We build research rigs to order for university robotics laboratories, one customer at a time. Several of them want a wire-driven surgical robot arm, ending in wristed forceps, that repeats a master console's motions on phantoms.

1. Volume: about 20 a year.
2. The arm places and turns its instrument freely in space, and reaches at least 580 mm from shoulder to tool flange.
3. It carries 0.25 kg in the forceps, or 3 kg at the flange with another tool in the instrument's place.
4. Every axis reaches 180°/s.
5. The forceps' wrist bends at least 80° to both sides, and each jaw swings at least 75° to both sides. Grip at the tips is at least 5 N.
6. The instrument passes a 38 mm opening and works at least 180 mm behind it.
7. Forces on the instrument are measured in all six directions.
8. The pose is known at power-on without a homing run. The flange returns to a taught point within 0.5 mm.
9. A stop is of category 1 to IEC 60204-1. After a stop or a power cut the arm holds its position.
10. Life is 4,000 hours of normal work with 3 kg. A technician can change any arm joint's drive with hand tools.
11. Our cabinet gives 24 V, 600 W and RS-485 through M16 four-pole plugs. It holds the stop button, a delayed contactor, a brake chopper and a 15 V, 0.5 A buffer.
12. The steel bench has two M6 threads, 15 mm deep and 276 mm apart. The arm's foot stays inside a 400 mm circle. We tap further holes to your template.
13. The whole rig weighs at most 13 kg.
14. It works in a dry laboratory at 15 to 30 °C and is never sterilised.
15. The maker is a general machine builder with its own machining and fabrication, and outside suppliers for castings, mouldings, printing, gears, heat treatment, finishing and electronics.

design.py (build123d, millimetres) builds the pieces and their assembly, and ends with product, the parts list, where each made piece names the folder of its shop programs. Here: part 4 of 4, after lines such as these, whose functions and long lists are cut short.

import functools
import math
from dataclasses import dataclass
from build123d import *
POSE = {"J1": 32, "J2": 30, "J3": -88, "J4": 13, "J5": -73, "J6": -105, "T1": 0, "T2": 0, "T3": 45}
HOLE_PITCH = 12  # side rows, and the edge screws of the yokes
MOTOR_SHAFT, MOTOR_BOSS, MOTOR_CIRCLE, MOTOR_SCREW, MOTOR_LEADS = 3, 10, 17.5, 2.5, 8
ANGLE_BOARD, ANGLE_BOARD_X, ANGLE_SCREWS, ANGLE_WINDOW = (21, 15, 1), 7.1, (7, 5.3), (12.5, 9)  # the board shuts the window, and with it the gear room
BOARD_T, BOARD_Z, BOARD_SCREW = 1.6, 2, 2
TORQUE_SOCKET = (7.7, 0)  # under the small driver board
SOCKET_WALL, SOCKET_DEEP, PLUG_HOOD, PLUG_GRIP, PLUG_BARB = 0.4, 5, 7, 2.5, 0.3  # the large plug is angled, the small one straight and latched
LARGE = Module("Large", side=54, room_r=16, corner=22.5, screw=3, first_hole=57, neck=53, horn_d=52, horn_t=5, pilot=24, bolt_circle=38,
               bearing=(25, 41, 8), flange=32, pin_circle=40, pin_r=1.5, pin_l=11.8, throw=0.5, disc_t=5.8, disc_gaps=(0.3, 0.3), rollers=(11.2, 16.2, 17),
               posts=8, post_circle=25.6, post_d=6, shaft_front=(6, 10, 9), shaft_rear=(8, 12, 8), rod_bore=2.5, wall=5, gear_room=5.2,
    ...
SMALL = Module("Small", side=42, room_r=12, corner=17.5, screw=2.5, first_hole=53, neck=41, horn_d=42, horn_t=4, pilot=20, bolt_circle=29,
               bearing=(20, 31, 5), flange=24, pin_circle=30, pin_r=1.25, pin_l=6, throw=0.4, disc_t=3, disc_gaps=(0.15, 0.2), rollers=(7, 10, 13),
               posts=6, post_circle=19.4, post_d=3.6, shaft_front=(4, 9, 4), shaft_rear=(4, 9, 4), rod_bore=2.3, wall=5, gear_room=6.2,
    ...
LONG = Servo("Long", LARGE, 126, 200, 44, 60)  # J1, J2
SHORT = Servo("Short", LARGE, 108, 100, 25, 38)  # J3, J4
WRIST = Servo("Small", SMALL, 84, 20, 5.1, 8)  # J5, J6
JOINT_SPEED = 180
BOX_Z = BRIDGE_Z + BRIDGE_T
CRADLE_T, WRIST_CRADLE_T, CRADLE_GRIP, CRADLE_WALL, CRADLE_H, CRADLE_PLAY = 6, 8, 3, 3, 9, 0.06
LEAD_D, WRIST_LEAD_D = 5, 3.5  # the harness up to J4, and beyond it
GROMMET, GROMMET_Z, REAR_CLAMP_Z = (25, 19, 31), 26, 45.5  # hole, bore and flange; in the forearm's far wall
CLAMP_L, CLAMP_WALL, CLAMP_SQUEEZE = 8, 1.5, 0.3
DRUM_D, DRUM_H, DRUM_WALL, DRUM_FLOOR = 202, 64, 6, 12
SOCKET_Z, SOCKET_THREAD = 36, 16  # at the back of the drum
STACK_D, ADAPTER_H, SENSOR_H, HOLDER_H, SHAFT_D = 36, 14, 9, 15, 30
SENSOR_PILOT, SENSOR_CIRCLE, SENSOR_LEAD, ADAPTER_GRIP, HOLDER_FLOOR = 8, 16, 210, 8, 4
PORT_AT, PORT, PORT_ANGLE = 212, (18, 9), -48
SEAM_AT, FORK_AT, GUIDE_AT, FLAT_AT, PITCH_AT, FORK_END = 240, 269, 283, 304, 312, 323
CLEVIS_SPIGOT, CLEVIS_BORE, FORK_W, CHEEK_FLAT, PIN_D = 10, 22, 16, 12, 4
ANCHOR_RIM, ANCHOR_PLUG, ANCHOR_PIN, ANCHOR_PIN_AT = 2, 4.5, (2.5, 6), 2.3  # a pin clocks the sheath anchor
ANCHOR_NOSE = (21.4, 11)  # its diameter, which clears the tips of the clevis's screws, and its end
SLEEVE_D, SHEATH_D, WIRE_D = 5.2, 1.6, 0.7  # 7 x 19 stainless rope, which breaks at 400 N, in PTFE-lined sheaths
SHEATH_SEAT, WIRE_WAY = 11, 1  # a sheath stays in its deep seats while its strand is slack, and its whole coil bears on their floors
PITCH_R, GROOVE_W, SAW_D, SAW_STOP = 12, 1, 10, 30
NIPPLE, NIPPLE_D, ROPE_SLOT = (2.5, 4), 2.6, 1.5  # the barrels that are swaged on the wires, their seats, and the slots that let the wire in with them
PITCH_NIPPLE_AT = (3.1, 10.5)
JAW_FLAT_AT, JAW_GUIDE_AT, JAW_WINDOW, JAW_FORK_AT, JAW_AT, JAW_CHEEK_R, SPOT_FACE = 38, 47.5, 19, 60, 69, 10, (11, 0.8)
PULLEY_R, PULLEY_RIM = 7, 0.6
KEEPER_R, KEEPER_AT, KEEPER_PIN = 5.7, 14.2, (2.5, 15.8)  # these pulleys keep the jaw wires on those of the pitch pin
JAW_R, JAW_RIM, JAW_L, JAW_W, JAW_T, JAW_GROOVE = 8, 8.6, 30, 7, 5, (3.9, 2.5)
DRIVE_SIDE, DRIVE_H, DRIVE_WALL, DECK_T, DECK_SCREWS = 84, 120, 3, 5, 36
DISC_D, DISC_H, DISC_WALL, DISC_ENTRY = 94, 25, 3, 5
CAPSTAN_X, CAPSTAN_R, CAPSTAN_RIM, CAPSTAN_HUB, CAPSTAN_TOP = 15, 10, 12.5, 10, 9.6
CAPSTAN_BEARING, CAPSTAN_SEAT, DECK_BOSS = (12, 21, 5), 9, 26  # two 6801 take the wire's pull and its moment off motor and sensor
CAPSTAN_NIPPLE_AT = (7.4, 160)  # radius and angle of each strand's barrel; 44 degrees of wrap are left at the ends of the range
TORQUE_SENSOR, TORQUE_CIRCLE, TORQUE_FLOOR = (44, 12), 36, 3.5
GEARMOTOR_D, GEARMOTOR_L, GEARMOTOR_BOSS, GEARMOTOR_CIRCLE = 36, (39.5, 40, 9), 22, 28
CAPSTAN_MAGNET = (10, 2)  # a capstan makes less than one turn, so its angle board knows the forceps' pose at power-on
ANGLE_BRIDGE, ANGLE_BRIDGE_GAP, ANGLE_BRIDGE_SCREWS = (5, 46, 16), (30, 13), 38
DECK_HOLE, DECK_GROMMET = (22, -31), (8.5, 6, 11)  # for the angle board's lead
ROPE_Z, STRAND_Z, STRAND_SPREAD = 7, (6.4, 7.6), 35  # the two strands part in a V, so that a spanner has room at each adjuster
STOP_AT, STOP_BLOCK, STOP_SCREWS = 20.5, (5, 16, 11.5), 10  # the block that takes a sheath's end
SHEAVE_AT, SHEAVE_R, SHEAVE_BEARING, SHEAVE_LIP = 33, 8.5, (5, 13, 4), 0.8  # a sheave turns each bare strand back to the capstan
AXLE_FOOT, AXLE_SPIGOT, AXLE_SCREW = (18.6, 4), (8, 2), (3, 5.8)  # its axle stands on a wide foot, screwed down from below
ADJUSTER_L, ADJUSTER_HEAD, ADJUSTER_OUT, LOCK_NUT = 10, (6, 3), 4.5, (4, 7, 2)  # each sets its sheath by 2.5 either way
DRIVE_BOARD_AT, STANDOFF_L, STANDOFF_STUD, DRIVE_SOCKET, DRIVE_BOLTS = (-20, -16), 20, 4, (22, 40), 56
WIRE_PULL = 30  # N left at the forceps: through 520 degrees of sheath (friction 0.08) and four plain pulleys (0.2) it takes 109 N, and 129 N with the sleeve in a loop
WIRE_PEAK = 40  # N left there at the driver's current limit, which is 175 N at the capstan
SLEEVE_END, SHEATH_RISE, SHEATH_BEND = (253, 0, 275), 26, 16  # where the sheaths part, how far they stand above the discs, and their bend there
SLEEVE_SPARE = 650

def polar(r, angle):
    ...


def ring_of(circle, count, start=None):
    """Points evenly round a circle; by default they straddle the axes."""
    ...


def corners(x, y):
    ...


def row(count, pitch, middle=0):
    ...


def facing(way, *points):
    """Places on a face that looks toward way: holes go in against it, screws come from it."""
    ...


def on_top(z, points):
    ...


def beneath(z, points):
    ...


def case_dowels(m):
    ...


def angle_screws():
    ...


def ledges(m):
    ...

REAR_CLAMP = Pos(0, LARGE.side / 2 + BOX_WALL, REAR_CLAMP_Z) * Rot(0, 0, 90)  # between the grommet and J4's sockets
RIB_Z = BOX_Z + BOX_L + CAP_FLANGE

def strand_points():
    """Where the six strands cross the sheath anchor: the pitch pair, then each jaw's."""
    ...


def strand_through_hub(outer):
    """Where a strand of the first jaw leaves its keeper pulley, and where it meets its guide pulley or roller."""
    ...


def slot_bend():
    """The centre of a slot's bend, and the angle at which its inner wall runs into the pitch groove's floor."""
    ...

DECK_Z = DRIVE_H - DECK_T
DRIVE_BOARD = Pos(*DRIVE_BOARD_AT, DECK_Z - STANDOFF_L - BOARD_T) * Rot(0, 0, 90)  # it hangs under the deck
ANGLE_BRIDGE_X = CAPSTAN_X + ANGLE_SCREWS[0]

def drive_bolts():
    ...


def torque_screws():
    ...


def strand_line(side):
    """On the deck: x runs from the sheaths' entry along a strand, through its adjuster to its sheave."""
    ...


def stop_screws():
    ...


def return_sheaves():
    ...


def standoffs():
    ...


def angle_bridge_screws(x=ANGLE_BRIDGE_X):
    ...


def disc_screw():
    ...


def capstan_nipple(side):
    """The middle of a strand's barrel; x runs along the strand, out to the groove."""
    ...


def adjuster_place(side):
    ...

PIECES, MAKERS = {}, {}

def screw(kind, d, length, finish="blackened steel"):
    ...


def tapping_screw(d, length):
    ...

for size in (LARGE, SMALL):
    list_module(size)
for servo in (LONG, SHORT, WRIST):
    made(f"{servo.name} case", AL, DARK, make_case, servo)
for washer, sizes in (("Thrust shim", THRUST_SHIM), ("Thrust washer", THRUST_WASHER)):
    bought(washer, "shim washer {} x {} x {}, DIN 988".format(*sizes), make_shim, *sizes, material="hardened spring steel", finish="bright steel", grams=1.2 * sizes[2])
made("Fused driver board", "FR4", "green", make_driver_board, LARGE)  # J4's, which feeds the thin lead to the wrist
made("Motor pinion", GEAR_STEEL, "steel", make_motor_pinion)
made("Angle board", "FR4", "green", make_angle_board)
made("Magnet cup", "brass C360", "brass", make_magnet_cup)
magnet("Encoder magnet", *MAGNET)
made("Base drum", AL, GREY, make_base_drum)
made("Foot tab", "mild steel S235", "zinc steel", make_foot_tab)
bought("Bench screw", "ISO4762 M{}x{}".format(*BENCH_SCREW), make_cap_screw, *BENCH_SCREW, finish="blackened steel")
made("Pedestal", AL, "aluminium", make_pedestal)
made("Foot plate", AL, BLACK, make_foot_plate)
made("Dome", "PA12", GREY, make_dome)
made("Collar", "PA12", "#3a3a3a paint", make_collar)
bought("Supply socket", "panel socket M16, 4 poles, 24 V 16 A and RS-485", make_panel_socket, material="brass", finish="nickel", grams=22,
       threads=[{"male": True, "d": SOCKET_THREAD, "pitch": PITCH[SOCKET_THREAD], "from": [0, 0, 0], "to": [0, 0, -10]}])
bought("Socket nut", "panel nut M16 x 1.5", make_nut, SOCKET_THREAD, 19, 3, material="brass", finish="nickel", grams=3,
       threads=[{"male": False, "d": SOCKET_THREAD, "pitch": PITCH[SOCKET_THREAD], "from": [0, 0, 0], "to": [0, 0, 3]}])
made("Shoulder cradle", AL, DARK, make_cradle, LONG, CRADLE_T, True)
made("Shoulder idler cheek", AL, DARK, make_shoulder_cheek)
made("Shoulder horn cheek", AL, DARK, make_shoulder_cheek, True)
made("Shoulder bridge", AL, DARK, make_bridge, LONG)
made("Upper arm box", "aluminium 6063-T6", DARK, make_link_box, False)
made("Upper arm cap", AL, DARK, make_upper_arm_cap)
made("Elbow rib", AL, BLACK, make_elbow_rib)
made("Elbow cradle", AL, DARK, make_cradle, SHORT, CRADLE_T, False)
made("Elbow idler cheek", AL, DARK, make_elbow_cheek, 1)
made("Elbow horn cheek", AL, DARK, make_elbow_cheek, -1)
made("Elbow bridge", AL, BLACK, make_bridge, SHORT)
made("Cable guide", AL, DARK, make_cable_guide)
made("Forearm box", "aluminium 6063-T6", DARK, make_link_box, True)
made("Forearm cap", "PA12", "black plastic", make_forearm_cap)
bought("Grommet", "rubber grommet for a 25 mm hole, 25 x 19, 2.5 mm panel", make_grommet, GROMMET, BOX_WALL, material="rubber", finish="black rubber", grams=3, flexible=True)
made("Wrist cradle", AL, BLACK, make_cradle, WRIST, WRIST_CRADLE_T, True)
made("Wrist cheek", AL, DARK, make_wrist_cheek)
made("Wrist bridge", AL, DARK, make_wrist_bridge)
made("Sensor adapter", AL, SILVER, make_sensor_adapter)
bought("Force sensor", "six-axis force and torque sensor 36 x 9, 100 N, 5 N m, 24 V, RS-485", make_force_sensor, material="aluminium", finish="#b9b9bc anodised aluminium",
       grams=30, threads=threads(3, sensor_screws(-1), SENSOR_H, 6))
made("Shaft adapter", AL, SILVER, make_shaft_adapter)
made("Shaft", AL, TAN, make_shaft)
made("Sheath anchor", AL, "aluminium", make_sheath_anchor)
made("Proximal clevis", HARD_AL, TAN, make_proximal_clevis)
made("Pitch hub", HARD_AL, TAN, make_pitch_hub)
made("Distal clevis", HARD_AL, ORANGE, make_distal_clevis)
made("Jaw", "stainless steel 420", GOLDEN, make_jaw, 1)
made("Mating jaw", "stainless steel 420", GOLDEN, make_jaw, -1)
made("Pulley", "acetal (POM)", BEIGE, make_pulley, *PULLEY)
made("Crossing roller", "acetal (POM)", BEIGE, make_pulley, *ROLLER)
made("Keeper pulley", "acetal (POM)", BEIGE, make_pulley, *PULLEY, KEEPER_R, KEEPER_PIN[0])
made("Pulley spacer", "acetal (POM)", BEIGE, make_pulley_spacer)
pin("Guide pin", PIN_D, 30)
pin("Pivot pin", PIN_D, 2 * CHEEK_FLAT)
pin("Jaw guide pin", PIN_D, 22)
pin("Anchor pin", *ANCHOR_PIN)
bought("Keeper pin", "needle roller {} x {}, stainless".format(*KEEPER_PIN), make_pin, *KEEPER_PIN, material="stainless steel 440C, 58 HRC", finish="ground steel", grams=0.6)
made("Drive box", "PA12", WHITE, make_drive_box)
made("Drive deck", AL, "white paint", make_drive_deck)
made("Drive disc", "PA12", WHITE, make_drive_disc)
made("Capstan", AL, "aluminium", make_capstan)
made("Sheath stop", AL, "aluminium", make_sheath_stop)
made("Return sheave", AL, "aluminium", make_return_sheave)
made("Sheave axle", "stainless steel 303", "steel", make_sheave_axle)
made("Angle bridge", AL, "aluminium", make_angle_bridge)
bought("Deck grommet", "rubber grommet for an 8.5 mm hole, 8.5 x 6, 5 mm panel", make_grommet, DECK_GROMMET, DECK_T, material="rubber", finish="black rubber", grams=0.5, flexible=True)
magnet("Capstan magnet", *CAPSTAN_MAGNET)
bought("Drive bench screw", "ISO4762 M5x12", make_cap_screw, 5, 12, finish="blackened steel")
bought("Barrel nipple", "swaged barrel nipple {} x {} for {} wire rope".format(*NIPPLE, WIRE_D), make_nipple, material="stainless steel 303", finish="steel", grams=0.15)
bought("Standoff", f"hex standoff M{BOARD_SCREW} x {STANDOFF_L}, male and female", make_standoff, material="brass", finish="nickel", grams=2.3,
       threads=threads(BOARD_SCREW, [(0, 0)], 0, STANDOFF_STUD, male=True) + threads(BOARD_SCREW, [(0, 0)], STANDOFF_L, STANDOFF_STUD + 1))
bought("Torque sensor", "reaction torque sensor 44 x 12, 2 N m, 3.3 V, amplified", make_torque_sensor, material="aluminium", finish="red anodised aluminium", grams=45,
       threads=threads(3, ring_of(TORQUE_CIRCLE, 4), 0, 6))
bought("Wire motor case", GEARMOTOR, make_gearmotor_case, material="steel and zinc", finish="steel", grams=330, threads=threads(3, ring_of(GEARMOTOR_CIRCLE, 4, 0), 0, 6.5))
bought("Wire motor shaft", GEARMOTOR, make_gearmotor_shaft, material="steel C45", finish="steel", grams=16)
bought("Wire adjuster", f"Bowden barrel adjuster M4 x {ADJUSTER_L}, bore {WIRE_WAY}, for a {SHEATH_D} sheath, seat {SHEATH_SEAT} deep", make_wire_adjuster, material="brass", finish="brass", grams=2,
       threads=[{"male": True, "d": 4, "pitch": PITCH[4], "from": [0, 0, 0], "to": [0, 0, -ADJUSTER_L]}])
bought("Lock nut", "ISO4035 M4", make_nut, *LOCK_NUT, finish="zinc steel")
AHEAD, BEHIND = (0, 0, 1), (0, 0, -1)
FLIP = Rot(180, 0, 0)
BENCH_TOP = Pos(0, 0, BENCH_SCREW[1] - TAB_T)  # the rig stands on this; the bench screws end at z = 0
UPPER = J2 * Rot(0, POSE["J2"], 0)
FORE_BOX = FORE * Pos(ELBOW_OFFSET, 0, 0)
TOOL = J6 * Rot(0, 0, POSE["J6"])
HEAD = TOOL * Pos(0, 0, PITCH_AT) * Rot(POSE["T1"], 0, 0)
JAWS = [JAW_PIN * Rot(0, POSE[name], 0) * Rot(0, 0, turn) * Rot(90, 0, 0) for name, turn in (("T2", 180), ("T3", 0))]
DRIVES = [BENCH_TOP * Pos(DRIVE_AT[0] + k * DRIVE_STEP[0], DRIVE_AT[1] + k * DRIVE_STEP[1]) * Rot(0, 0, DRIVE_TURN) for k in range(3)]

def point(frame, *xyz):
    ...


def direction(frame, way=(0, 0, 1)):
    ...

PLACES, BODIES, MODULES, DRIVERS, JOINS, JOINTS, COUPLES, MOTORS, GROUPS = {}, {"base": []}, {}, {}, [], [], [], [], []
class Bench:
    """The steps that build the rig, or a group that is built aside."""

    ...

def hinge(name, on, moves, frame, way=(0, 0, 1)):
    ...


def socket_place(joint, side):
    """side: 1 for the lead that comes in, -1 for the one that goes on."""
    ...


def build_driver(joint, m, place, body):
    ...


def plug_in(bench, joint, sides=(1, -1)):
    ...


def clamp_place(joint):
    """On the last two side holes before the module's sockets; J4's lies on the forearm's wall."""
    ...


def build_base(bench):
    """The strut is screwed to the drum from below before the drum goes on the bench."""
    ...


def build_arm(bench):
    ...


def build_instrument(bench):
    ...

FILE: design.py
def build_wire_drive(bench, joint, frame, radius):
    """radius: of the pulley that the wire turns in the forceps."""
    body, deck = f"{joint} capstan", frame * Pos(0, 0, DRIVE_H)
    bench.put("Drive box", frame, "base")
    bench.screws("Drive bench screw", frame, drive_bolts(), "base")
    bench.put("Supply socket", frame * facing((1, 0, 0), (DRIVE_SIDE / 2, *DRIVE_SOCKET))[0], "base")
    bench.put("Socket nut", frame * facing((-1, 0, 0), (DRIVE_SIDE / 2 - DRIVE_WALL, *DRIVE_SOCKET))[0], "base", travel=10)
    unit, sensor = Bench(f"{joint} wire drive"), deck * Pos(CAPSTAN_X, 0, -DECK_T)
    unit.put("Torque sensor", sensor, "base")
    face = sensor * Pos(0, 0, -TORQUE_SENSOR[1])
    case, shaft = unit.put_unit([("Wire motor case", face, "base"), ("Wire motor shaft", face, body)], BEHIND, 30)
    unit.screws(screw("Cap", 3, 8), face, on_top(TORQUE_FLOOR, ring_of(GEARMOTOR_CIRCLE, 4, 0)), "base")
    plate = Bench(f"{joint} deck")
    housing = plate.put("Drive deck", deck, "base")
    plate.put("Deck grommet", deck * Pos(*DECK_HOLE), "base", travel=10, snap=housing)
    rings = [plate.bearing(CAPSTAN_BEARING, deck * Pos(CAPSTAN_X, 0, k * CAPSTAN_BEARING[2] - CAPSTAN_SEAT), body, "base", AHEAD) for k in (0, 1)]
    capstan = plate.put("Capstan", deck * Pos(CAPSTAN_X, 0), body)  # the inner rings are backed from below
    JOINS.extend([ring, holder, "press"] for pair in rings for ring, holder in zip(pair, (capstan, housing)))
    plate.put("Capstan magnet", deck * Pos(CAPSTAN_X, 0, CAPSTAN_TOP - CAPSTAN_MAGNET[1] / 2), body, glue=capstan)
    for side, (x, y) in zip((1, -1), return_sheaves()):
        idler, rope = f"return sheave {len(PLACES.get('Return sheave', ())) + 1}", deck * Pos(x, y, ROPE_Z)
        stop, wheel = Bench(f"sheath stop of {idler}"), Bench(idler)
        stop.put("Sheath stop", deck * strand_line(side) * Pos(STOP_AT, 0), "base")
        stop.put("Lock nut", deck * adjuster_place(side), "base", travel=8)
        stop.put("Wire adjuster", deck * adjuster_place(side) * Pos(0, 0, ADJUSTER_OUT), "base", travel=ADJUSTER_L)
        plate.put_group(stop, frame, AHEAD, 20)
        axle = plate.put("Sheave axle", deck * Pos(x, y), "base")
        sheave = wheel.put("Return sheave", rope, idler)
        inner, outer = wheel.bearing(SHEAVE_BEARING, rope * Pos(0, 0, -SHEAVE_BEARING[2] / 2), "base", idler, BEHIND)
        plate.put_group(wheel, frame, AHEAD, 20)
        JOINS.extend([[outer, sheave, "press"], [inner, axle, "glue"]])
        hinge(idler, "base", idler, rope)
    plate.screws(screw("Cap", 2.5, 8), deck, beneath(2.7 - DECK_T, stop_screws()), "base")
    plate.screws(screw("Cap", AXLE_SCREW[0], 8), deck, beneath(-DECK_T, return_sheaves()), "base")
    unit.put_group(plate, frame, (0, 0, 1), 25)
    unit.screws(screw("Cap", 3, 8), deck, on_top(-2, torque_screws()), "base")
    unit.put_unit([("Barrel nipple", deck * Pos(CAPSTAN_X, 0) * capstan_nipple(side), body) for side in (1, -1)], AHEAD, 10)
    reader, reader_board = Bench(f"{joint} angle sensor"), deck * Pos(CAPSTAN_X, 0, ANGLE_BRIDGE_GAP[1]) * FLIP
    reader.put("Angle bridge", deck * Pos(ANGLE_BRIDGE_X, 0), "base")
    reader.put("Angle board", reader_board, "base")
    reader.screws(screw("Cap", BOARD_SCREW, 4), reader_board, on_top(ANGLE_BOARD[2], angle_screws()), "base")
    unit.put_group(reader, frame, AHEAD, 20)
    unit.screws(screw("Cap", 2.5, 20), deck, on_top(ANGLE_BRIDGE[2], angle_bridge_screws()), "base")
    unit.put_unit([("Standoff", deck * place, "base") for place in beneath(-DECK_T, standoffs())], AHEAD, 10)
    unit.put_group(build_driver(joint, SMALL, frame * DRIVE_BOARD, "base"), frame, BEHIND, 80)
    unit.screws(screw("Cap", BOARD_SCREW, 5), frame * DRIVE_BOARD, beneath(0, ledges(SMALL)), "base")
    plug_in(unit, joint, [1])
    bench.put_group(unit, frame, (0, 0, 1), DRIVE_H)
    bench.screws(tapping_screw(2.9, 9.5), deck, on_top(-2.6, corners(DECK_SCREWS, DECK_SCREWS)), "base")
    bench.put("Drive disc", deck, "base")
    bench.screws(tapping_screw(2.9, 13), deck, disc_screw(), "base")
    hinge(body, "base", body, face)
    COUPLES.append({"follows": body, "drive": joint, "ratio": radius / CAPSTAN_R, "cable": True})
    MOTORS.append({"joint": joint, "by": [case, shaft], "rated": WIRE_PULL * radius / 1000, "peak": WIRE_PEAK * radius / 1000, "speed": JOINT_SPEED, "brake": False})
    if joint != "T1":
        MOTORS[-1]["with"] = "T1"  # the jaw wires pass round the pitch pin's pulleys, so the controller turns these capstans back by 7/10 of T1; their couples hold for T1 at rest


RIG = Bench()
build_base(RIG)
build_arm(RIG)
build_instrument(RIG)
for tool_joint, drive, pulley_r in zip(("T1", "T2", "T3"), DRIVES, (PITCH_R, JAW_R, JAW_R)):
    build_wire_drive(RIG, tool_joint, drive, pulley_r)


CABLES = []
X, Y, Z = (1, 0, 0), (0, 1, 0), (0, 0, 1)
BACK_X, BACK_Y, BACK_Z = (-1, 0, 0), (0, -1, 0), (0, 0, -1)


def run(body, frame, *stops):
    """Stops of a cable, each a point and a heading in that frame."""
    return [[body, point(frame, *at), direction(frame, way)] for at, way in stops]


def backward(stops):
    return [[body, at, [-v for v in way]] for body, at, way in reversed(stops)]


def cable(d, finish, *runs, **more):
    CABLES.append({"d": d, "finish": finish, "through": [stop for stops in runs for stop in stops], **more})


def plug(joint, side, toward=1):
    """Out of a plug: a large one's lead leaves toward the module's horn (1) or its rear (-1), a small one's straight out."""
    m, _, body, _ = DRIVERS[joint]
    middle = m.socket[2] / 2
    stop = ((m.side / 2 + m.lead_h - m.socket_at[0], 0, middle - toward * PLUG_HOOD / 2), (0, 0, -toward)) if m is LARGE else ((PLUG_GRIP, 0, middle), X)
    return run(body, socket_place(joint, side), stop)


def clamped(joint, side, *onward):
    """From a module's plug through its clamp, then on through stops in the clamp's axes. J4's thinner lead takes the middle bore."""
    s, _, body = MODULES[joint]
    bore = [((s.size.lead_h, side * s.size.lead_y * (joint != "J4"), z), Z) for z in row(2, CLAMP_L, HOLE_PITCH / 2)]
    return plug(joint, side) + run(body, clamp_place(joint), *bore, *onward)


def coil(body, frame, r, start, quarters, low, high):
    """Spare length, which a link box takes up and gives out as its joint turns."""
    rise = (high - low) / quarters
    return run(body, frame, *[((*polar(r, start + 90 * k), low + rise * k), (*polar(r * math.pi / 2, start + 90 * k + 90), rise)) for k in range(quarters + 1)])


def lay_harness():
    """24 V and RS-485 in one lead from each module to the next, plugged and clamped at both ends; each is long enough for its joint's whole range."""
    black, box = "black rubber", FORE_BOX * Pos(0, 0, BOX_Z)
    cable(LEAD_D, black, run("base", BENCH_TOP, ((0, DRUM_D / 2 - 10, SOCKET_Z), BACK_Y), ((4, 52, 72), Z)), backward(plug("J1", 1, -1)))
    cable(LEAD_D, black, clamped("J1", -1, ((56, -7, 42), (1, 0, 0.2)), ((107, -10, 76), Z)),
          backward(clamped("J2", 1, ((14, 13, 44), (0, 0.5, 1)), ((24, 31, 89), (0.4, 0.1, 1)))))
    cable(LEAD_D, black, clamped("J2", -1, ((11, -17, 44), (-0.4, -0.6, 1))), run("upper arm", UPPER, ((-2, 12, BOX_Z + 8), (-0.3, 0, 1))),
          coil("upper arm", UPPER, 17, 180, 4, BOX_Z + 38, RIB_Z - 40), run("upper arm", UPPER, ((1, -6, RIB_Z - 6), (0.55, 0.1, 1))),
          backward(clamped("J3", 1, ((13, 22, 27), (0, 1, 0.1)))))
    cable(LEAD_D, black, clamped("J3", -1, ((13, -23, 28), (-0.2, -1, 0.2))),
          run("forearm", box, ((6, 8, 0), (0.2, -0.2, 1)), ((15, -6, 21), (-0.15, -1, 0.65)), ((-2, -20, 28), (-1, 0, 0.1)), ((-18.8, 0, 28), (0.17, 1, 0)), ((-LARGE.lead_y - 1.5, 25, GROMMET_Z + 1.5), (0.22, 1, 0.05))),
          run("forearm", box * REAR_CLAMP, ((LARGE.lead_h, LARGE.lead_y, (HOLE_PITCH - CLAMP_L) / 2), Z)), backward(plug("J4", 1, -1)))
    cable(WRIST_LEAD_D, black, clamped("J4", -1, ((48, -6, 34), (1, -0.2, 0.15)), ((90, -14, 60), Z)),
          backward(clamped("J5", 1, ((9, 11, 34), (0, 0.5, 1)), ((8, 25, 71), (0, 0.2, 1)))))
    cable(WRIST_LEAD_D, black, clamped("J5", -1, ((9, -6, 67), Z)),
          backward(clamped("J6", 1, ((22, 8, 23), (1, 0.4, 0)), ((37, 14, 6), BACK_Z))))
    cable(WRIST_LEAD_D, black, clamped("J6", -1, ((36, 4, 37), (1, 0.35, 0.3)), ((67, 18, 61), Z)),
          run("instrument", TOOL * Rot(0, 0, SENSOR_LEAD), ((STACK_D / 2 + 44, 0, ADAPTER_H + SENSOR_H / 2), BACK_X), ((STACK_D / 2, 0, ADAPTER_H + SENSOR_H / 2), BACK_X)))


def service_loop(m, d, angle, socket, depth):
    """From the motor's side, forward along it, and back to its socket; in the driver board's axes."""
    out, bend = Vector(polar(1, angle)), 3.3 * d
    start, back = Vector(m.motor_x, 0, -MOTOR_LEADS) + out * m.motor_d / 2, Vector(*socket, -depth)
    forward = start + out * bend - Vector(0, 0, bend)
    turn = Vector(forward.X, forward.Y, -depth)
    return [(start, out), (forward, BACK_Z), (turn, BACK_Z), ((turn + back) / 2 - Vector(0, 0, (back - turn).length / 2), back - turn), (back, Z), ((*socket, 0), Z)]


def lay_inner_leads():
    """Red: the motor's power; white: its sensors; grey: the angle board and the torque sensor. Each ends in a keyed plug under the driver board."""
    for joint, (s, frame, _) in MODULES.items():
        m, board, body, _ = DRIVERS[joint]
        power, sensors, angle = m.inner_sockets
        (red, white), leaves, depth, spiral = ((3, 2.4), 50, 30, (17, 3)) if m is LARGE else ((1.4, 1.4), -75, 25, (12, 0))
        cable(red, "red rubber", run(body, board, *service_loop(m, red, leaves, power, depth)))
        cable(white, "white rubber", run(body, board, *service_loop(m, white, -leaves, sensors, depth)))
        cable(1.2, "grey rubber", run(body, frame, ((ANGLE_WINDOW[0], 0, -m.case_z), BACK_Z)),
              coil(body, board * Pos(*spiral), 4.5, 270, 10, m.motor_z - s.cover_z + 6, -11), run(body, board, ((*angle, 0), Z)))
    for joint, frame in zip(("T1", "T2", "T3"), DRIVES):
        power, sensors, angle, torque = (run("base", frame * DRIVE_BOARD, ((*xy, -drop), Z), ((*xy, 0), Z)) for xy, drop in zip((*SMALL.inner_sockets, TORQUE_SOCKET), (40, 45, 16, 6)))
        flange, tail, socket = DECK_Z - TORQUE_SENSOR[1] / 2, DECK_Z - TORQUE_SENSOR[1] - sum(GEARMOTOR_L) + GEARMOTOR_L[2] / 2, CAPSTAN_X + ANGLE_WINDOW[0]
        cable(1.4, "red rubber", run("base", frame * Pos(CAPSTAN_X, 0) * Rot(0, 0, 65), ((-GEARMOTOR_D / 2 + 1.5, 0, tail), BACK_X), ((-30, 12, tail + 8), (0, 1, 0.6))), power)
        cable(1.4, "white rubber", run("base", frame * Pos(CAPSTAN_X, 0), ((-GEARMOTOR_D / 2 + 1.5, 0, tail), BACK_X)), sensors)
        cable(1.5, "grey rubber", run("base", frame, ((CAPSTAN_X, -TORQUE_SENSOR[0] / 2, flange), BACK_Y), ((CAPSTAN_X - 1, -30, flange - 10), BACK_Z), ((-5, -24, 76), (-1, 0.4, 0))), torque)
        cable(1.2, "grey rubber", run("base", frame * Pos(0, 0, DRIVE_H), ((socket, 0, ANGLE_BRIDGE_GAP[1]), Z), ((socket, -8, DISC_H - DISC_WALL - 2), BACK_Y), ((*DECK_HOLE, 2), BACK_Z),
                                      ((*DECK_HOLE, -30), BACK_Z), ((-5, -24, -56), (-1, 0.4, 0))), angle)
        cable(WRIST_LEAD_D, "black rubber", run("base", frame, ((DRIVE_SIDE / 2 - 10, *DRIVE_SOCKET), BACK_X), ((-8, 26, 30), BACK_X), ((-26, 26, 48), Z), ((-14, 18, 80), Z)),
              backward(plug(joint, 1)))  # long enough to be plugged with the deck lifted clear of the box


def wrap(body, frame, r, start, end):
    """Round a pulley that turns about the frame's z."""
    count, sense = math.ceil(abs(end - start) / 60), math.copysign(90, end - start)
    angles = [start + (end - start) * k / count for k in range(count + 1)]
    return run(body, frame, *[((*polar(r, a), 0), (*polar(1, a + sense), 0)) for a in angles])


def pulley_frame(frame, axis, at):
    """Angle 0 points toward the jaws, and 90 toward the frame's +y (axis x) or +x (axis y)."""
    return frame * Location(Plane(at, x_dir=Z, z_dir=BACK_X if axis == "x" else Y))


def wrap_across(bodies, frame, r, start, end):
    """Round a pulley on a joint's axis: the wire comes from one link and leaves for the other."""
    first, second = (wrap(body, frame, r, start, end) for body in bodies)
    return first[:1] + second[-2 if len(second) > 3 else -1:]

def pitch_strand(side):
    return (run("forceps head", HEAD, ((0, side * PITCH_NIPPLE_AT[0], PITCH_NIPPLE_AT[1]), (0, side, 0)))
            + wrap_across(("forceps head", "instrument"), pulley_frame(HEAD, "x", (0, 0, 0)), PITCH_R, side * slot_bend()[1], side * 92))


def jaw_strand(jaw, outer):
    """From the jaw's hub, across to a guide pulley or roller, through the pitch hub, and in a slalom round the wrist's keeper, pitch and guide pulleys.
    A jaw's two strands lie 92 degrees round opposite sides of their pitch pulleys, so their loop keeps its length over the whole pitch range."""
    half_turn, side, (low, high) = Rot(0, 0, 180 * jaw), 1 if outer else -1, strand_through_hub(outer)
    head, tool = HEAD * half_turn, TOOL * half_turn
    cross, keep, swerve = (math.degrees(math.asin((r + PULLEY_R) / span)) for r, span in ((JAW_R, JAW_AT - JAW_GUIDE_AT), (KEEPER_R, KEEPER_AT), (PULLEY_R, PITCH_AT - GUIDE_AT)))
    barrel = POSE[("T2", "T3")[jaw]] * (1, -1)[jaw]
    hub = pulley_frame(head, "y", (0, JAW_GROOVE[0] + JAW_GROOVE[1] / 2 + 0.6 * side, JAW_AT))
    return (wrap(f"jaw {jaw + 1}", hub, JAW_R, barrel, barrel - side * cross)[:1]
            + wrap_across((f"jaw {jaw + 1}", "forceps head"), hub, JAW_R, barrel - side * cross, -side * (90 + cross))
            + wrap("forceps head", pulley_frame(head, "y", (0, high.Y, JAW_GUIDE_AT)), PULLEY_R, side * (90 - cross), side * 92)
            + run("forceps head", head, ((low + high) / 2, low - high))
            + wrap("forceps head", pulley_frame(head, "x", (low.X, 0, KEEPER_AT)), KEEPER_R, side * (90 if outer else 77), side * (90 + keep))
            + wrap_across(("forceps head", "instrument"), pulley_frame(tool, "x", (low.X, 0, PITCH_AT)), PULLEY_R, -side * (90 - keep), -side * (90 + swerve))
            + wrap("instrument", pulley_frame(tool, "x", (low.X, 0, GUIDE_AT)), PULLEY_R, side * (90 - swerve), side * 90))


def lay_wires():
    """Six strands, each set to 30 N in its sheath from the anchor to its adjuster; a sleeve holds them together on the way."""
    port = TOOL * Rot(0, 0, PORT_ANGLE) * Pos(0, 0, PORT_AT) * Rot(0, 90, 0)
    bow = Location(Plane(point(port, 7, -6, 60), x_dir=(0, -0.17, -1), z_dir=(0.8, -0.6, 0.1)))
    parting = Location(Plane(SLEEVE_END, x_dir=(0, -0.2, -1), z_dir=(0.5, 0.85, -0.17)))
    sleeve = lambda at: run("instrument", port, ((*at, SHAFT_D / 2), Z)) + run("instrument", bow, ((*at, 0), Z)) + run("base", parting, ((*at, 0), Z))
    cable(SLEEVE_D, "black rubber", sleeve((0, 0)), spare=SLEEVE_SPARE)
    reach = (CAPSTAN_X - return_sheaves()[0][0], return_sheaves()[0][1])
    tangent = math.degrees(math.atan2(*reach) + math.asin((CAPSTAN_R - SHEAVE_R) / math.hypot(*reach)))  # where a strand leaves its sheave, and meets the capstan
    slot = CAPSTAN_NIPPLE_AT[1] - math.degrees(math.acos((CAPSTAN_NIPPLE_AT[0] - ROPE_SLOT) / CAPSTAN_R))  # where it turns in toward its barrel
    tips = [pitch_strand(1), pitch_strand(-1), jaw_strand(0, True), jaw_strand(0, False), jaw_strand(1, False), jaw_strand(1, True)]
    for k, (tip, crossing, in_sleeve) in enumerate(zip(tips, strand_points(), ring_of(2 * SHEATH_D, 6))):
        joint, deck, side = f"T{k // 2 + 1}", DRIVES[k // 2] * Pos(0, 0, DRIVE_H), (1, -1)[k % 2]
        anchor, top = SEAM_AT - CLEVIS_SPIGOT - ANCHOR_RIM, deck * Pos(0, side * SHEATH_D / 2, DISC_H + SHEATH_RISE)
        line = (top.position - Vector(SLEEVE_END)).normalized()
        sheath = (run("instrument", TOOL, ((*crossing, anchor + SHEATH_SEAT), BACK_Z), ((*crossing, anchor - 1), BACK_Z)) + sleeve(in_sleeve)
                  + run("base", Pos(), ((parting * Pos(*in_sleeve, 0)).position + line * 25, line), (top.position - line * SHEATH_BEND, line))
                  + run("base", top, ((0, 0, -SHEATH_BEND), BACK_Z)) + run("base", deck, ((0.8, side * SHEATH_D / 2, DISC_H - DISC_WALL), (0.1, 0, -1)))
                  + run("base", deck * adjuster_place(side) * Pos(0, 0, ADJUSTER_OUT + ADJUSTER_HEAD[1]), ((0, 0, 0), BACK_Z), ((0, 0, -SHEATH_SEAT), BACK_Z)))
        drum = (wrap("base", deck * Pos(*return_sheaves()[k % 2], ROPE_Z), SHEAVE_R, -side * (90 + STRAND_SPREAD), side * (tangent - 360))
                + wrap("base", deck * Pos(CAPSTAN_X, 0, STRAND_Z[k % 2]), CAPSTAN_R, side * tangent, -side * slot)
                + run(f"{joint} capstan", deck * Pos(CAPSTAN_X, 0) * capstan_nipple(side), ((0, 0, 0), BACK_X)))
        drum[-2][0] = f"{joint} capstan"
        cable(SHEATH_D, "grey plastic", sheath, spare=SLEEVE_SPARE)
        cable(WIRE_D, "steel", tip, run("instrument", TOOL, ((*crossing, anchor + ANCHOR_RIM + ANCHOR_NOSE[1]), BACK_Z)), sheath[1:], drum, spare=SLEEVE_SPARE)


lay_harness()
lay_inner_leads()
lay_wires()


def flanks(half, y, z):
    """Two faces that a cradle or its module fits between."""
    return {"features": [{"at": [way * half, y, z], "place": 0.02} for way in (1, -1)]}


def true_to(z, points, zone):
    """Bores that are cut in one set-up."""
    return [{"at": [round(x, 3), round(y, 3), round(z, 3)], "position": zone} for x, y in points]


TOLERANCES = {f"{m.name} gear case": {"features": true_to(m.neck_z - m.case_z + 1, case_dowels(m), 0.02) + true_to(m.neck_z - m.room_z + 2, [m.lay_at], zone)}
              for m, zone in ((LARGE, 0.02), (SMALL, 0.025))}  # the large layshaft's seat is bored, the small one's milled
for cradle, servo, thickness in (("Shoulder", LONG, CRADLE_T), ("Elbow", SHORT, CRADLE_T), ("Wrist", WRIST, WRIST_CRADLE_T)):
    TOLERANCES[f"{cradle} cradle"] = flanks((servo.size.side + CRADLE_PLAY) / 2, 15, thickness + CRADLE_H / 2)
    TOLERANCES[f"{servo.name} case"] = flanks(servo.size.side / 2, 0, -20)
    TOLERANCES[f"{servo.name} case"]["features"] += true_to(-3, case_dowels(servo.size), 0.02) + true_to(-1, [servo.size.lay_at], 0.02)


def placed(piece):
    shape = MAKERS[piece]()
    return [place * shape for place in PLACES[piece]]


if __name__ == "__main__":
    assembly = Compound(children=[
        *placed("Large horn"),  # Large horn
        *placed("Large bearing housing"),  # Large bearing housing
        *placed("Large pin ring"),  # Large pin ring
        *placed("Large carrier"),  # Large carrier
        *placed("Large cycloid disc"),  # Large cycloid disc
        *placed("Large eccentric shaft"),  # Large eccentric shaft
        *placed("Large output gear"),  # Large output gear
        *placed("Large layshaft"),  # Large layshaft
        *placed("Large lay wheel"),  # Large lay wheel
        *placed("Large gear case"),  # Large gear case
        *placed("Large rear cover"),  # Large rear cover
        *placed("Large driver board"),  # Large driver board
        *placed("Large idler hub"),  # Large idler hub
        *placed("Large idler cap"),  # Large idler cap
        *placed("Large cable clamp"),  # Large cable clamp
        *placed("Small horn"),  # Small horn
        *placed("Small bearing housing"),  # Small bearing housing
        *placed("Small pin ring"),  # Small pin ring
        *placed("Small carrier"),  # Small carrier
        *placed("Small cycloid disc"),  # Small cycloid disc
        *placed("Small eccentric shaft"),  # Small eccentric shaft
        *placed("Small output gear"),  # Small output gear
        *placed("Small layshaft"),  # Small layshaft
        *placed("Small lay wheel"),  # Small lay wheel
        *placed("Small gear case"),  # Small gear case
        *placed("Small rear cover"),  # Small rear cover
        *placed("Small driver board"),  # Small driver board
        *placed("Small idler hub"),  # Small idler hub
        *placed("Small idler cap"),  # Small idler cap
        *placed("Small cable clamp"),  # Small cable clamp
        *placed("Long case"),  # Long case
        *placed("Short case"),  # Short case
        *placed("Small case"),  # Small case
        *placed("Motor pinion"),  # Motor pinion
        *placed("Fused driver board"),  # Fused driver board
        *placed("Angle board"),  # Angle board
        *placed("Magnet cup"),  # Magnet cup
        *placed("Base drum"),  # Base drum
        *placed("Foot tab"),  # Foot tab
        *placed("Pedestal"),  # Pedestal
        *placed("Foot plate"),  # Foot plate
        *placed("Dome"),  # Dome
        *placed("Collar"),  # Collar
        *placed("Shoulder cradle"),  # Shoulder cradle
        *placed("Shoulder idler cheek"),  # Shoulder idler cheek
        *placed("Shoulder horn cheek"),  # Shoulder horn cheek
        *placed("Shoulder bridge"),  # Shoulder bridge
        *placed("Upper arm box"),  # Upper arm box
        *placed("Upper arm cap"),  # Upper arm cap
        *placed("Elbow rib"),  # Elbow rib
        *placed("Elbow cradle"),  # Elbow cradle
        *placed("Elbow idler cheek"),  # Elbow idler cheek
        *placed("Elbow horn cheek"),  # Elbow horn cheek
        *placed("Elbow bridge"),  # Elbow bridge
        *placed("Cable guide"),  # Cable guide
        *placed("Forearm box"),  # Forearm box
        *placed("Forearm cap"),  # Forearm cap
        *placed("Wrist cradle"),  # Wrist cradle
        *placed("Wrist cheek"),  # Wrist cheek
        *placed("Wrist bridge"),  # Wrist bridge
        *placed("Sensor adapter"),  # Sensor adapter
        *placed("Shaft adapter"),  # Shaft adapter
        *placed("Shaft"),  # Shaft
        *placed("Sheath anchor"),  # Sheath anchor
        *placed("Proximal clevis"),  # Proximal clevis
        *placed("Pitch hub"),  # Pitch hub
        *placed("Distal clevis"),  # Distal clevis
        *placed("Jaw"),  # Jaw
        *placed("Mating jaw"),  # Mating jaw
        *placed("Pulley"),  # Pulley
        *placed("Crossing roller"),  # Crossing roller
        *placed("Keeper pulley"),  # Keeper pulley
        *placed("Pulley spacer"),  # Pulley spacer
        *placed("Drive box"),  # Drive box
        *placed("Drive deck"),  # Drive deck
        *placed("Drive disc"),  # Drive disc
        *placed("Capstan"),  # Capstan
        *placed("Sheath stop"),  # Sheath stop
        *placed("Return sheave"),  # Return sheave
        *placed("Sheave axle"),  # Sheave axle
        *placed("Angle bridge"),  # Angle bridge
        *placed("Large crossed roller bearing inner ring"),  # Large crossed roller bearing inner ring
        *placed("Large crossed roller bearing outer ring"),  # Large crossed roller bearing outer ring
        *placed("Large cam rollers"),  # Large cam rollers
        *placed("Large ring roller"),  # Large ring roller
        *placed("Large output seal"),  # Large output seal
        *placed("Large angle rod"),  # Large angle rod
        *placed("Large lead socket"),  # Large lead socket
        *placed("Large lead plug"),  # Large lead plug
        *placed("Small crossed roller bearing inner ring"),  # Small crossed roller bearing inner ring
        *placed("Small crossed roller bearing outer ring"),  # Small crossed roller bearing outer ring
        *placed("Small cam rollers"),  # Small cam rollers
        *placed("Small ring roller"),  # Small ring roller
        *placed("Small output seal"),  # Small output seal
        *placed("Small angle rod"),  # Small angle rod
        *placed("Small lead socket"),  # Small lead socket
        *placed("Small lead plug"),  # Small lead plug
        *placed("Needle bearing HK0609"),  # Needle bearing HK0609
        *placed("Needle bearing HK0808"),  # Needle bearing HK0808
        *placed("Thrust shim"),  # Thrust shim
        *placed("Thrust washer"),  # Thrust washer
        *placed("Encoder magnet"),  # Encoder magnet
        *placed("Supply socket"),  # Supply socket
        *placed("Socket nut"),  # Socket nut
        *placed("Grommet"),  # Grommet
        *placed("Force sensor"),  # Force sensor
        *placed("Guide pin"),  # Guide pin
        *placed("Pivot pin"),  # Pivot pin
        *placed("Jaw guide pin"),  # Jaw guide pin
        *placed("Anchor pin"),  # Anchor pin
        *placed("Keeper pin"),  # Keeper pin
        *placed("Deck grommet"),  # Deck grommet
        *placed("Capstan magnet"),  # Capstan magnet
        *placed("Standoff"),  # Standoff
        *placed("Torque sensor"),  # Torque sensor
        *placed("Wire motor case"),  # Wire motor case
        *placed("Wire motor shaft"),  # Wire motor shaft
        *placed("Wire adjuster"),  # Wire adjuster
        *placed("Lock nut"),  # Lock nut
        *placed("Barrel nipple"),  # Barrel nipple
        *placed("Spring pin 4x12"),  # Spring pin 4x12
        *placed("Dowel 3x8"),  # Dowel 3x8
        *placed("Dowel 2x6"),  # Dowel 2x6
        *placed("Bearing 694 inner ring"),  # Bearing 694 inner ring
        *placed("Bearing 694 outer ring"),  # Bearing 694 outer ring
        *placed("Spring pin 2.5x10"),  # Spring pin 2.5x10
        *placed("Bearing 693 inner ring"),  # Bearing 693 inner ring
        *placed("Bearing 693 outer ring"),  # Bearing 693 outer ring
        *placed("Motor 200 W stator"),  # Motor 200 W stator
        *placed("Motor 200 W rotor"),  # Motor 200 W rotor
        *placed("Bearing 6800 inner ring"),  # Bearing 6800 inner ring
        *placed("Bearing 6800 outer ring"),  # Bearing 6800 outer ring
        *placed("Spring pin 3x12"),  # Spring pin 3x12
        *placed("Spring pin 4x8"),  # Spring pin 4x8
        *placed("Motor 100 W stator"),  # Motor 100 W stator
        *placed("Motor 100 W rotor"),  # Motor 100 W rotor
        *placed("Bearing 683 inner ring"),  # Bearing 683 inner ring
        *placed("Bearing 683 outer ring"),  # Bearing 683 outer ring
        *placed("Bearing 684 inner ring"),  # Bearing 684 inner ring
        *placed("Bearing 684 outer ring"),  # Bearing 684 outer ring
        *placed("Motor 20 W stator"),  # Motor 20 W stator
        *placed("Motor 20 W rotor"),  # Motor 20 W rotor
        *placed("Bearing 688 inner ring"),  # Bearing 688 inner ring
        *placed("Bearing 688 outer ring"),  # Bearing 688 outer ring
        *placed("Bearing 6801 inner ring"),  # Bearing 6801 inner ring
        *placed("Bearing 6801 outer ring"),  # Bearing 6801 outer ring
        *placed("Bearing 695 inner ring"),  # Bearing 695 inner ring
        *placed("Bearing 695 outer ring"),  # Bearing 695 outer ring
        *placed("Bench screw"),  # Bench screw
        *placed("Button screw M2.5x4, thread lock"),  # Button screw M2.5x4, thread lock
        *placed("Button screw M2.5x6, thread lock"),  # Button screw M2.5x6, thread lock
        *placed("Button screw M3x10, thread lock"),  # Button screw M3x10, thread lock
        *placed("Button screw M3x8, thread lock"),  # Button screw M3x8, thread lock
        *placed("Cap screw M2.5x12, thread lock"),  # Cap screw M2.5x12, thread lock
        *placed("Cap screw M2.5x16, thread lock"),  # Cap screw M2.5x16, thread lock
        *placed("Cap screw M2.5x20, thread lock"),  # Cap screw M2.5x20, thread lock
        *placed("Cap screw M2.5x25, thread lock"),  # Cap screw M2.5x25, thread lock
        *placed("Cap screw M2.5x8, thread lock"),  # Cap screw M2.5x8, thread lock
        *placed("Cap screw M2x10, thread lock"),  # Cap screw M2x10, thread lock
        *placed("Cap screw M2x14, thread lock"),  # Cap screw M2x14, thread lock
        *placed("Cap screw M2x4, thread lock"),  # Cap screw M2x4, thread lock
        *placed("Cap screw M2x5, thread lock"),  # Cap screw M2x5, thread lock
        *placed("Cap screw M3x10, thread lock"),  # Cap screw M3x10, thread lock
        *placed("Cap screw M3x16, thread lock"),  # Cap screw M3x16, thread lock
        *placed("Cap screw M3x25, thread lock"),  # Cap screw M3x25, thread lock
        *placed("Cap screw M3x8, thread lock"),  # Cap screw M3x8, thread lock
        *placed("Cap screw M5x10, thread lock"),  # Cap screw M5x10, thread lock
        *placed("Cap screw M5x12, thread lock"),  # Cap screw M5x12, thread lock
        *placed("Cap screw M6x16, thread lock"),  # Cap screw M6x16, thread lock
        *placed("Centre screw M3x6, thread lock"),  # Centre screw M3x6, thread lock
        *placed("Countersunk screw M2.5x6, thread lock"),  # Countersunk screw M2.5x6, thread lock
        *placed("Countersunk screw M2.5x8, thread lock"),  # Countersunk screw M2.5x8, thread lock
        *placed("Drive bench screw"),  # Drive bench screw
        *placed("Tapping screw 2.2x6.5"),  # Tapping screw 2.2x6.5
        *placed("Tapping screw 2.9x13"),  # Tapping screw 2.9x13
        *placed("Tapping screw 2.9x6.5"),  # Tapping screw 2.9x6.5
        *placed("Tapping screw 2.9x9.5"),  # Tapping screw 2.9x9.5
    ])

    product = {
        "name": "Wire-driven surgical robot arm",
        "yearly": 20,
        "pieces": PIECES,
        "bodies": BODIES,
        "joins": JOINS,
        "joints": JOINTS,
        "couples": COUPLES,
        "drives": MOTORS,
        # The forceps hold 0.25 kg at their tips; 3 kg is what the arm carries at its flange, with another tool in the instrument's place.
        "tools": [{"on": "Jaw-1", "at": point(JAWS[0], 0, JAW_L, 0), "payload_kg": 0.25}, {"on": "Small horn-2", "at": point(TOOL, 0, 0, 0), "payload_kg": 3}],
        # Rails: 24 V 25 A from the cabinet, which holds the stop button, its delayed contactor and a brake chopper; through a 15 A fuse to the base socket, and through 2 A to each wire drive's socket.
        # Stop (category 1): the boards ramp their motors down at the current limit, into the chopper, and then the contactor opens. Nothing shorts the rail.
        # A small driver board passes the supply straight from socket to socket, and takes its own through a 2.5 A fuse.
        # Each driver board makes its own 3.3 V (and 12 V for the gates). The controller keeps the six modules under 15 A together.
        # The harness is seven plugged leads (PTFE cores and an RS-485 pair): 2 x 1.5 mm2 up to J4, and 2 x 0.5 mm2 behind the 4 A fuse at the output of J4's board.
        # J1 to J4: brushless motor (9.3 A, 12.7 A peak; 5.5 and 8.4 A at J3 and J4) on the large driver board by the red lead, Hall sensors and encoder by the white; the angle board by the grey one.
        # J5, J6: DC motor (1.6 A at most) on the small driver board by the red lead, its encoder by the white; the angle board by the grey one. The force sensor ends the bus, with 120 ohms.
        # T1 to T3: gear motor (0.55 A, 0.64 A at most) on a small driver board by the red lead, its encoder by the white; the torque sensor and the capstan's angle board by the grey ones. No fans.
        "cables": CABLES,
        "tolerances": TOLERANCES,
        "order": GROUPS + RIG.steps,
        "stands": False,
        "mounted": [f"{piece}-{k + 1}" for piece in ("Base drum", "Foot tab", "Bench screw", "Drive box", "Drive bench screw") for k in range(len(PLACES[piece]))],
        "show": [
            {"move": {"J1": -15, "J2": 10, "J3": -8, "J5": 12}, "seconds": 1.1},
            {"move": {"J4": 20, "J6": 60, "T1": 45}, "seconds": 1.1},
            {"move": {"T2": POSE["T3"] / 2, "T3": -POSE["T3"] / 2}, "seconds": 0.7},
            {"move": {"J2": 22, "J3": 8, "J5": -5, "T1": -48}, "seconds": 1.1},
            {"move": {"J1": 12, "J4": -12, "J6": -40, "T2": 0, "T3": -POSE["T3"]}, "seconds": 1.1},
            {"move": {"T2": -25, "T3": -20}, "seconds": 0.6},
            {"move": {name: 0 for name in POSE}, "seconds": 1.1},
        ],
        "spec": {"grams": 10800, "volts": 24, "watts": 600},
    }
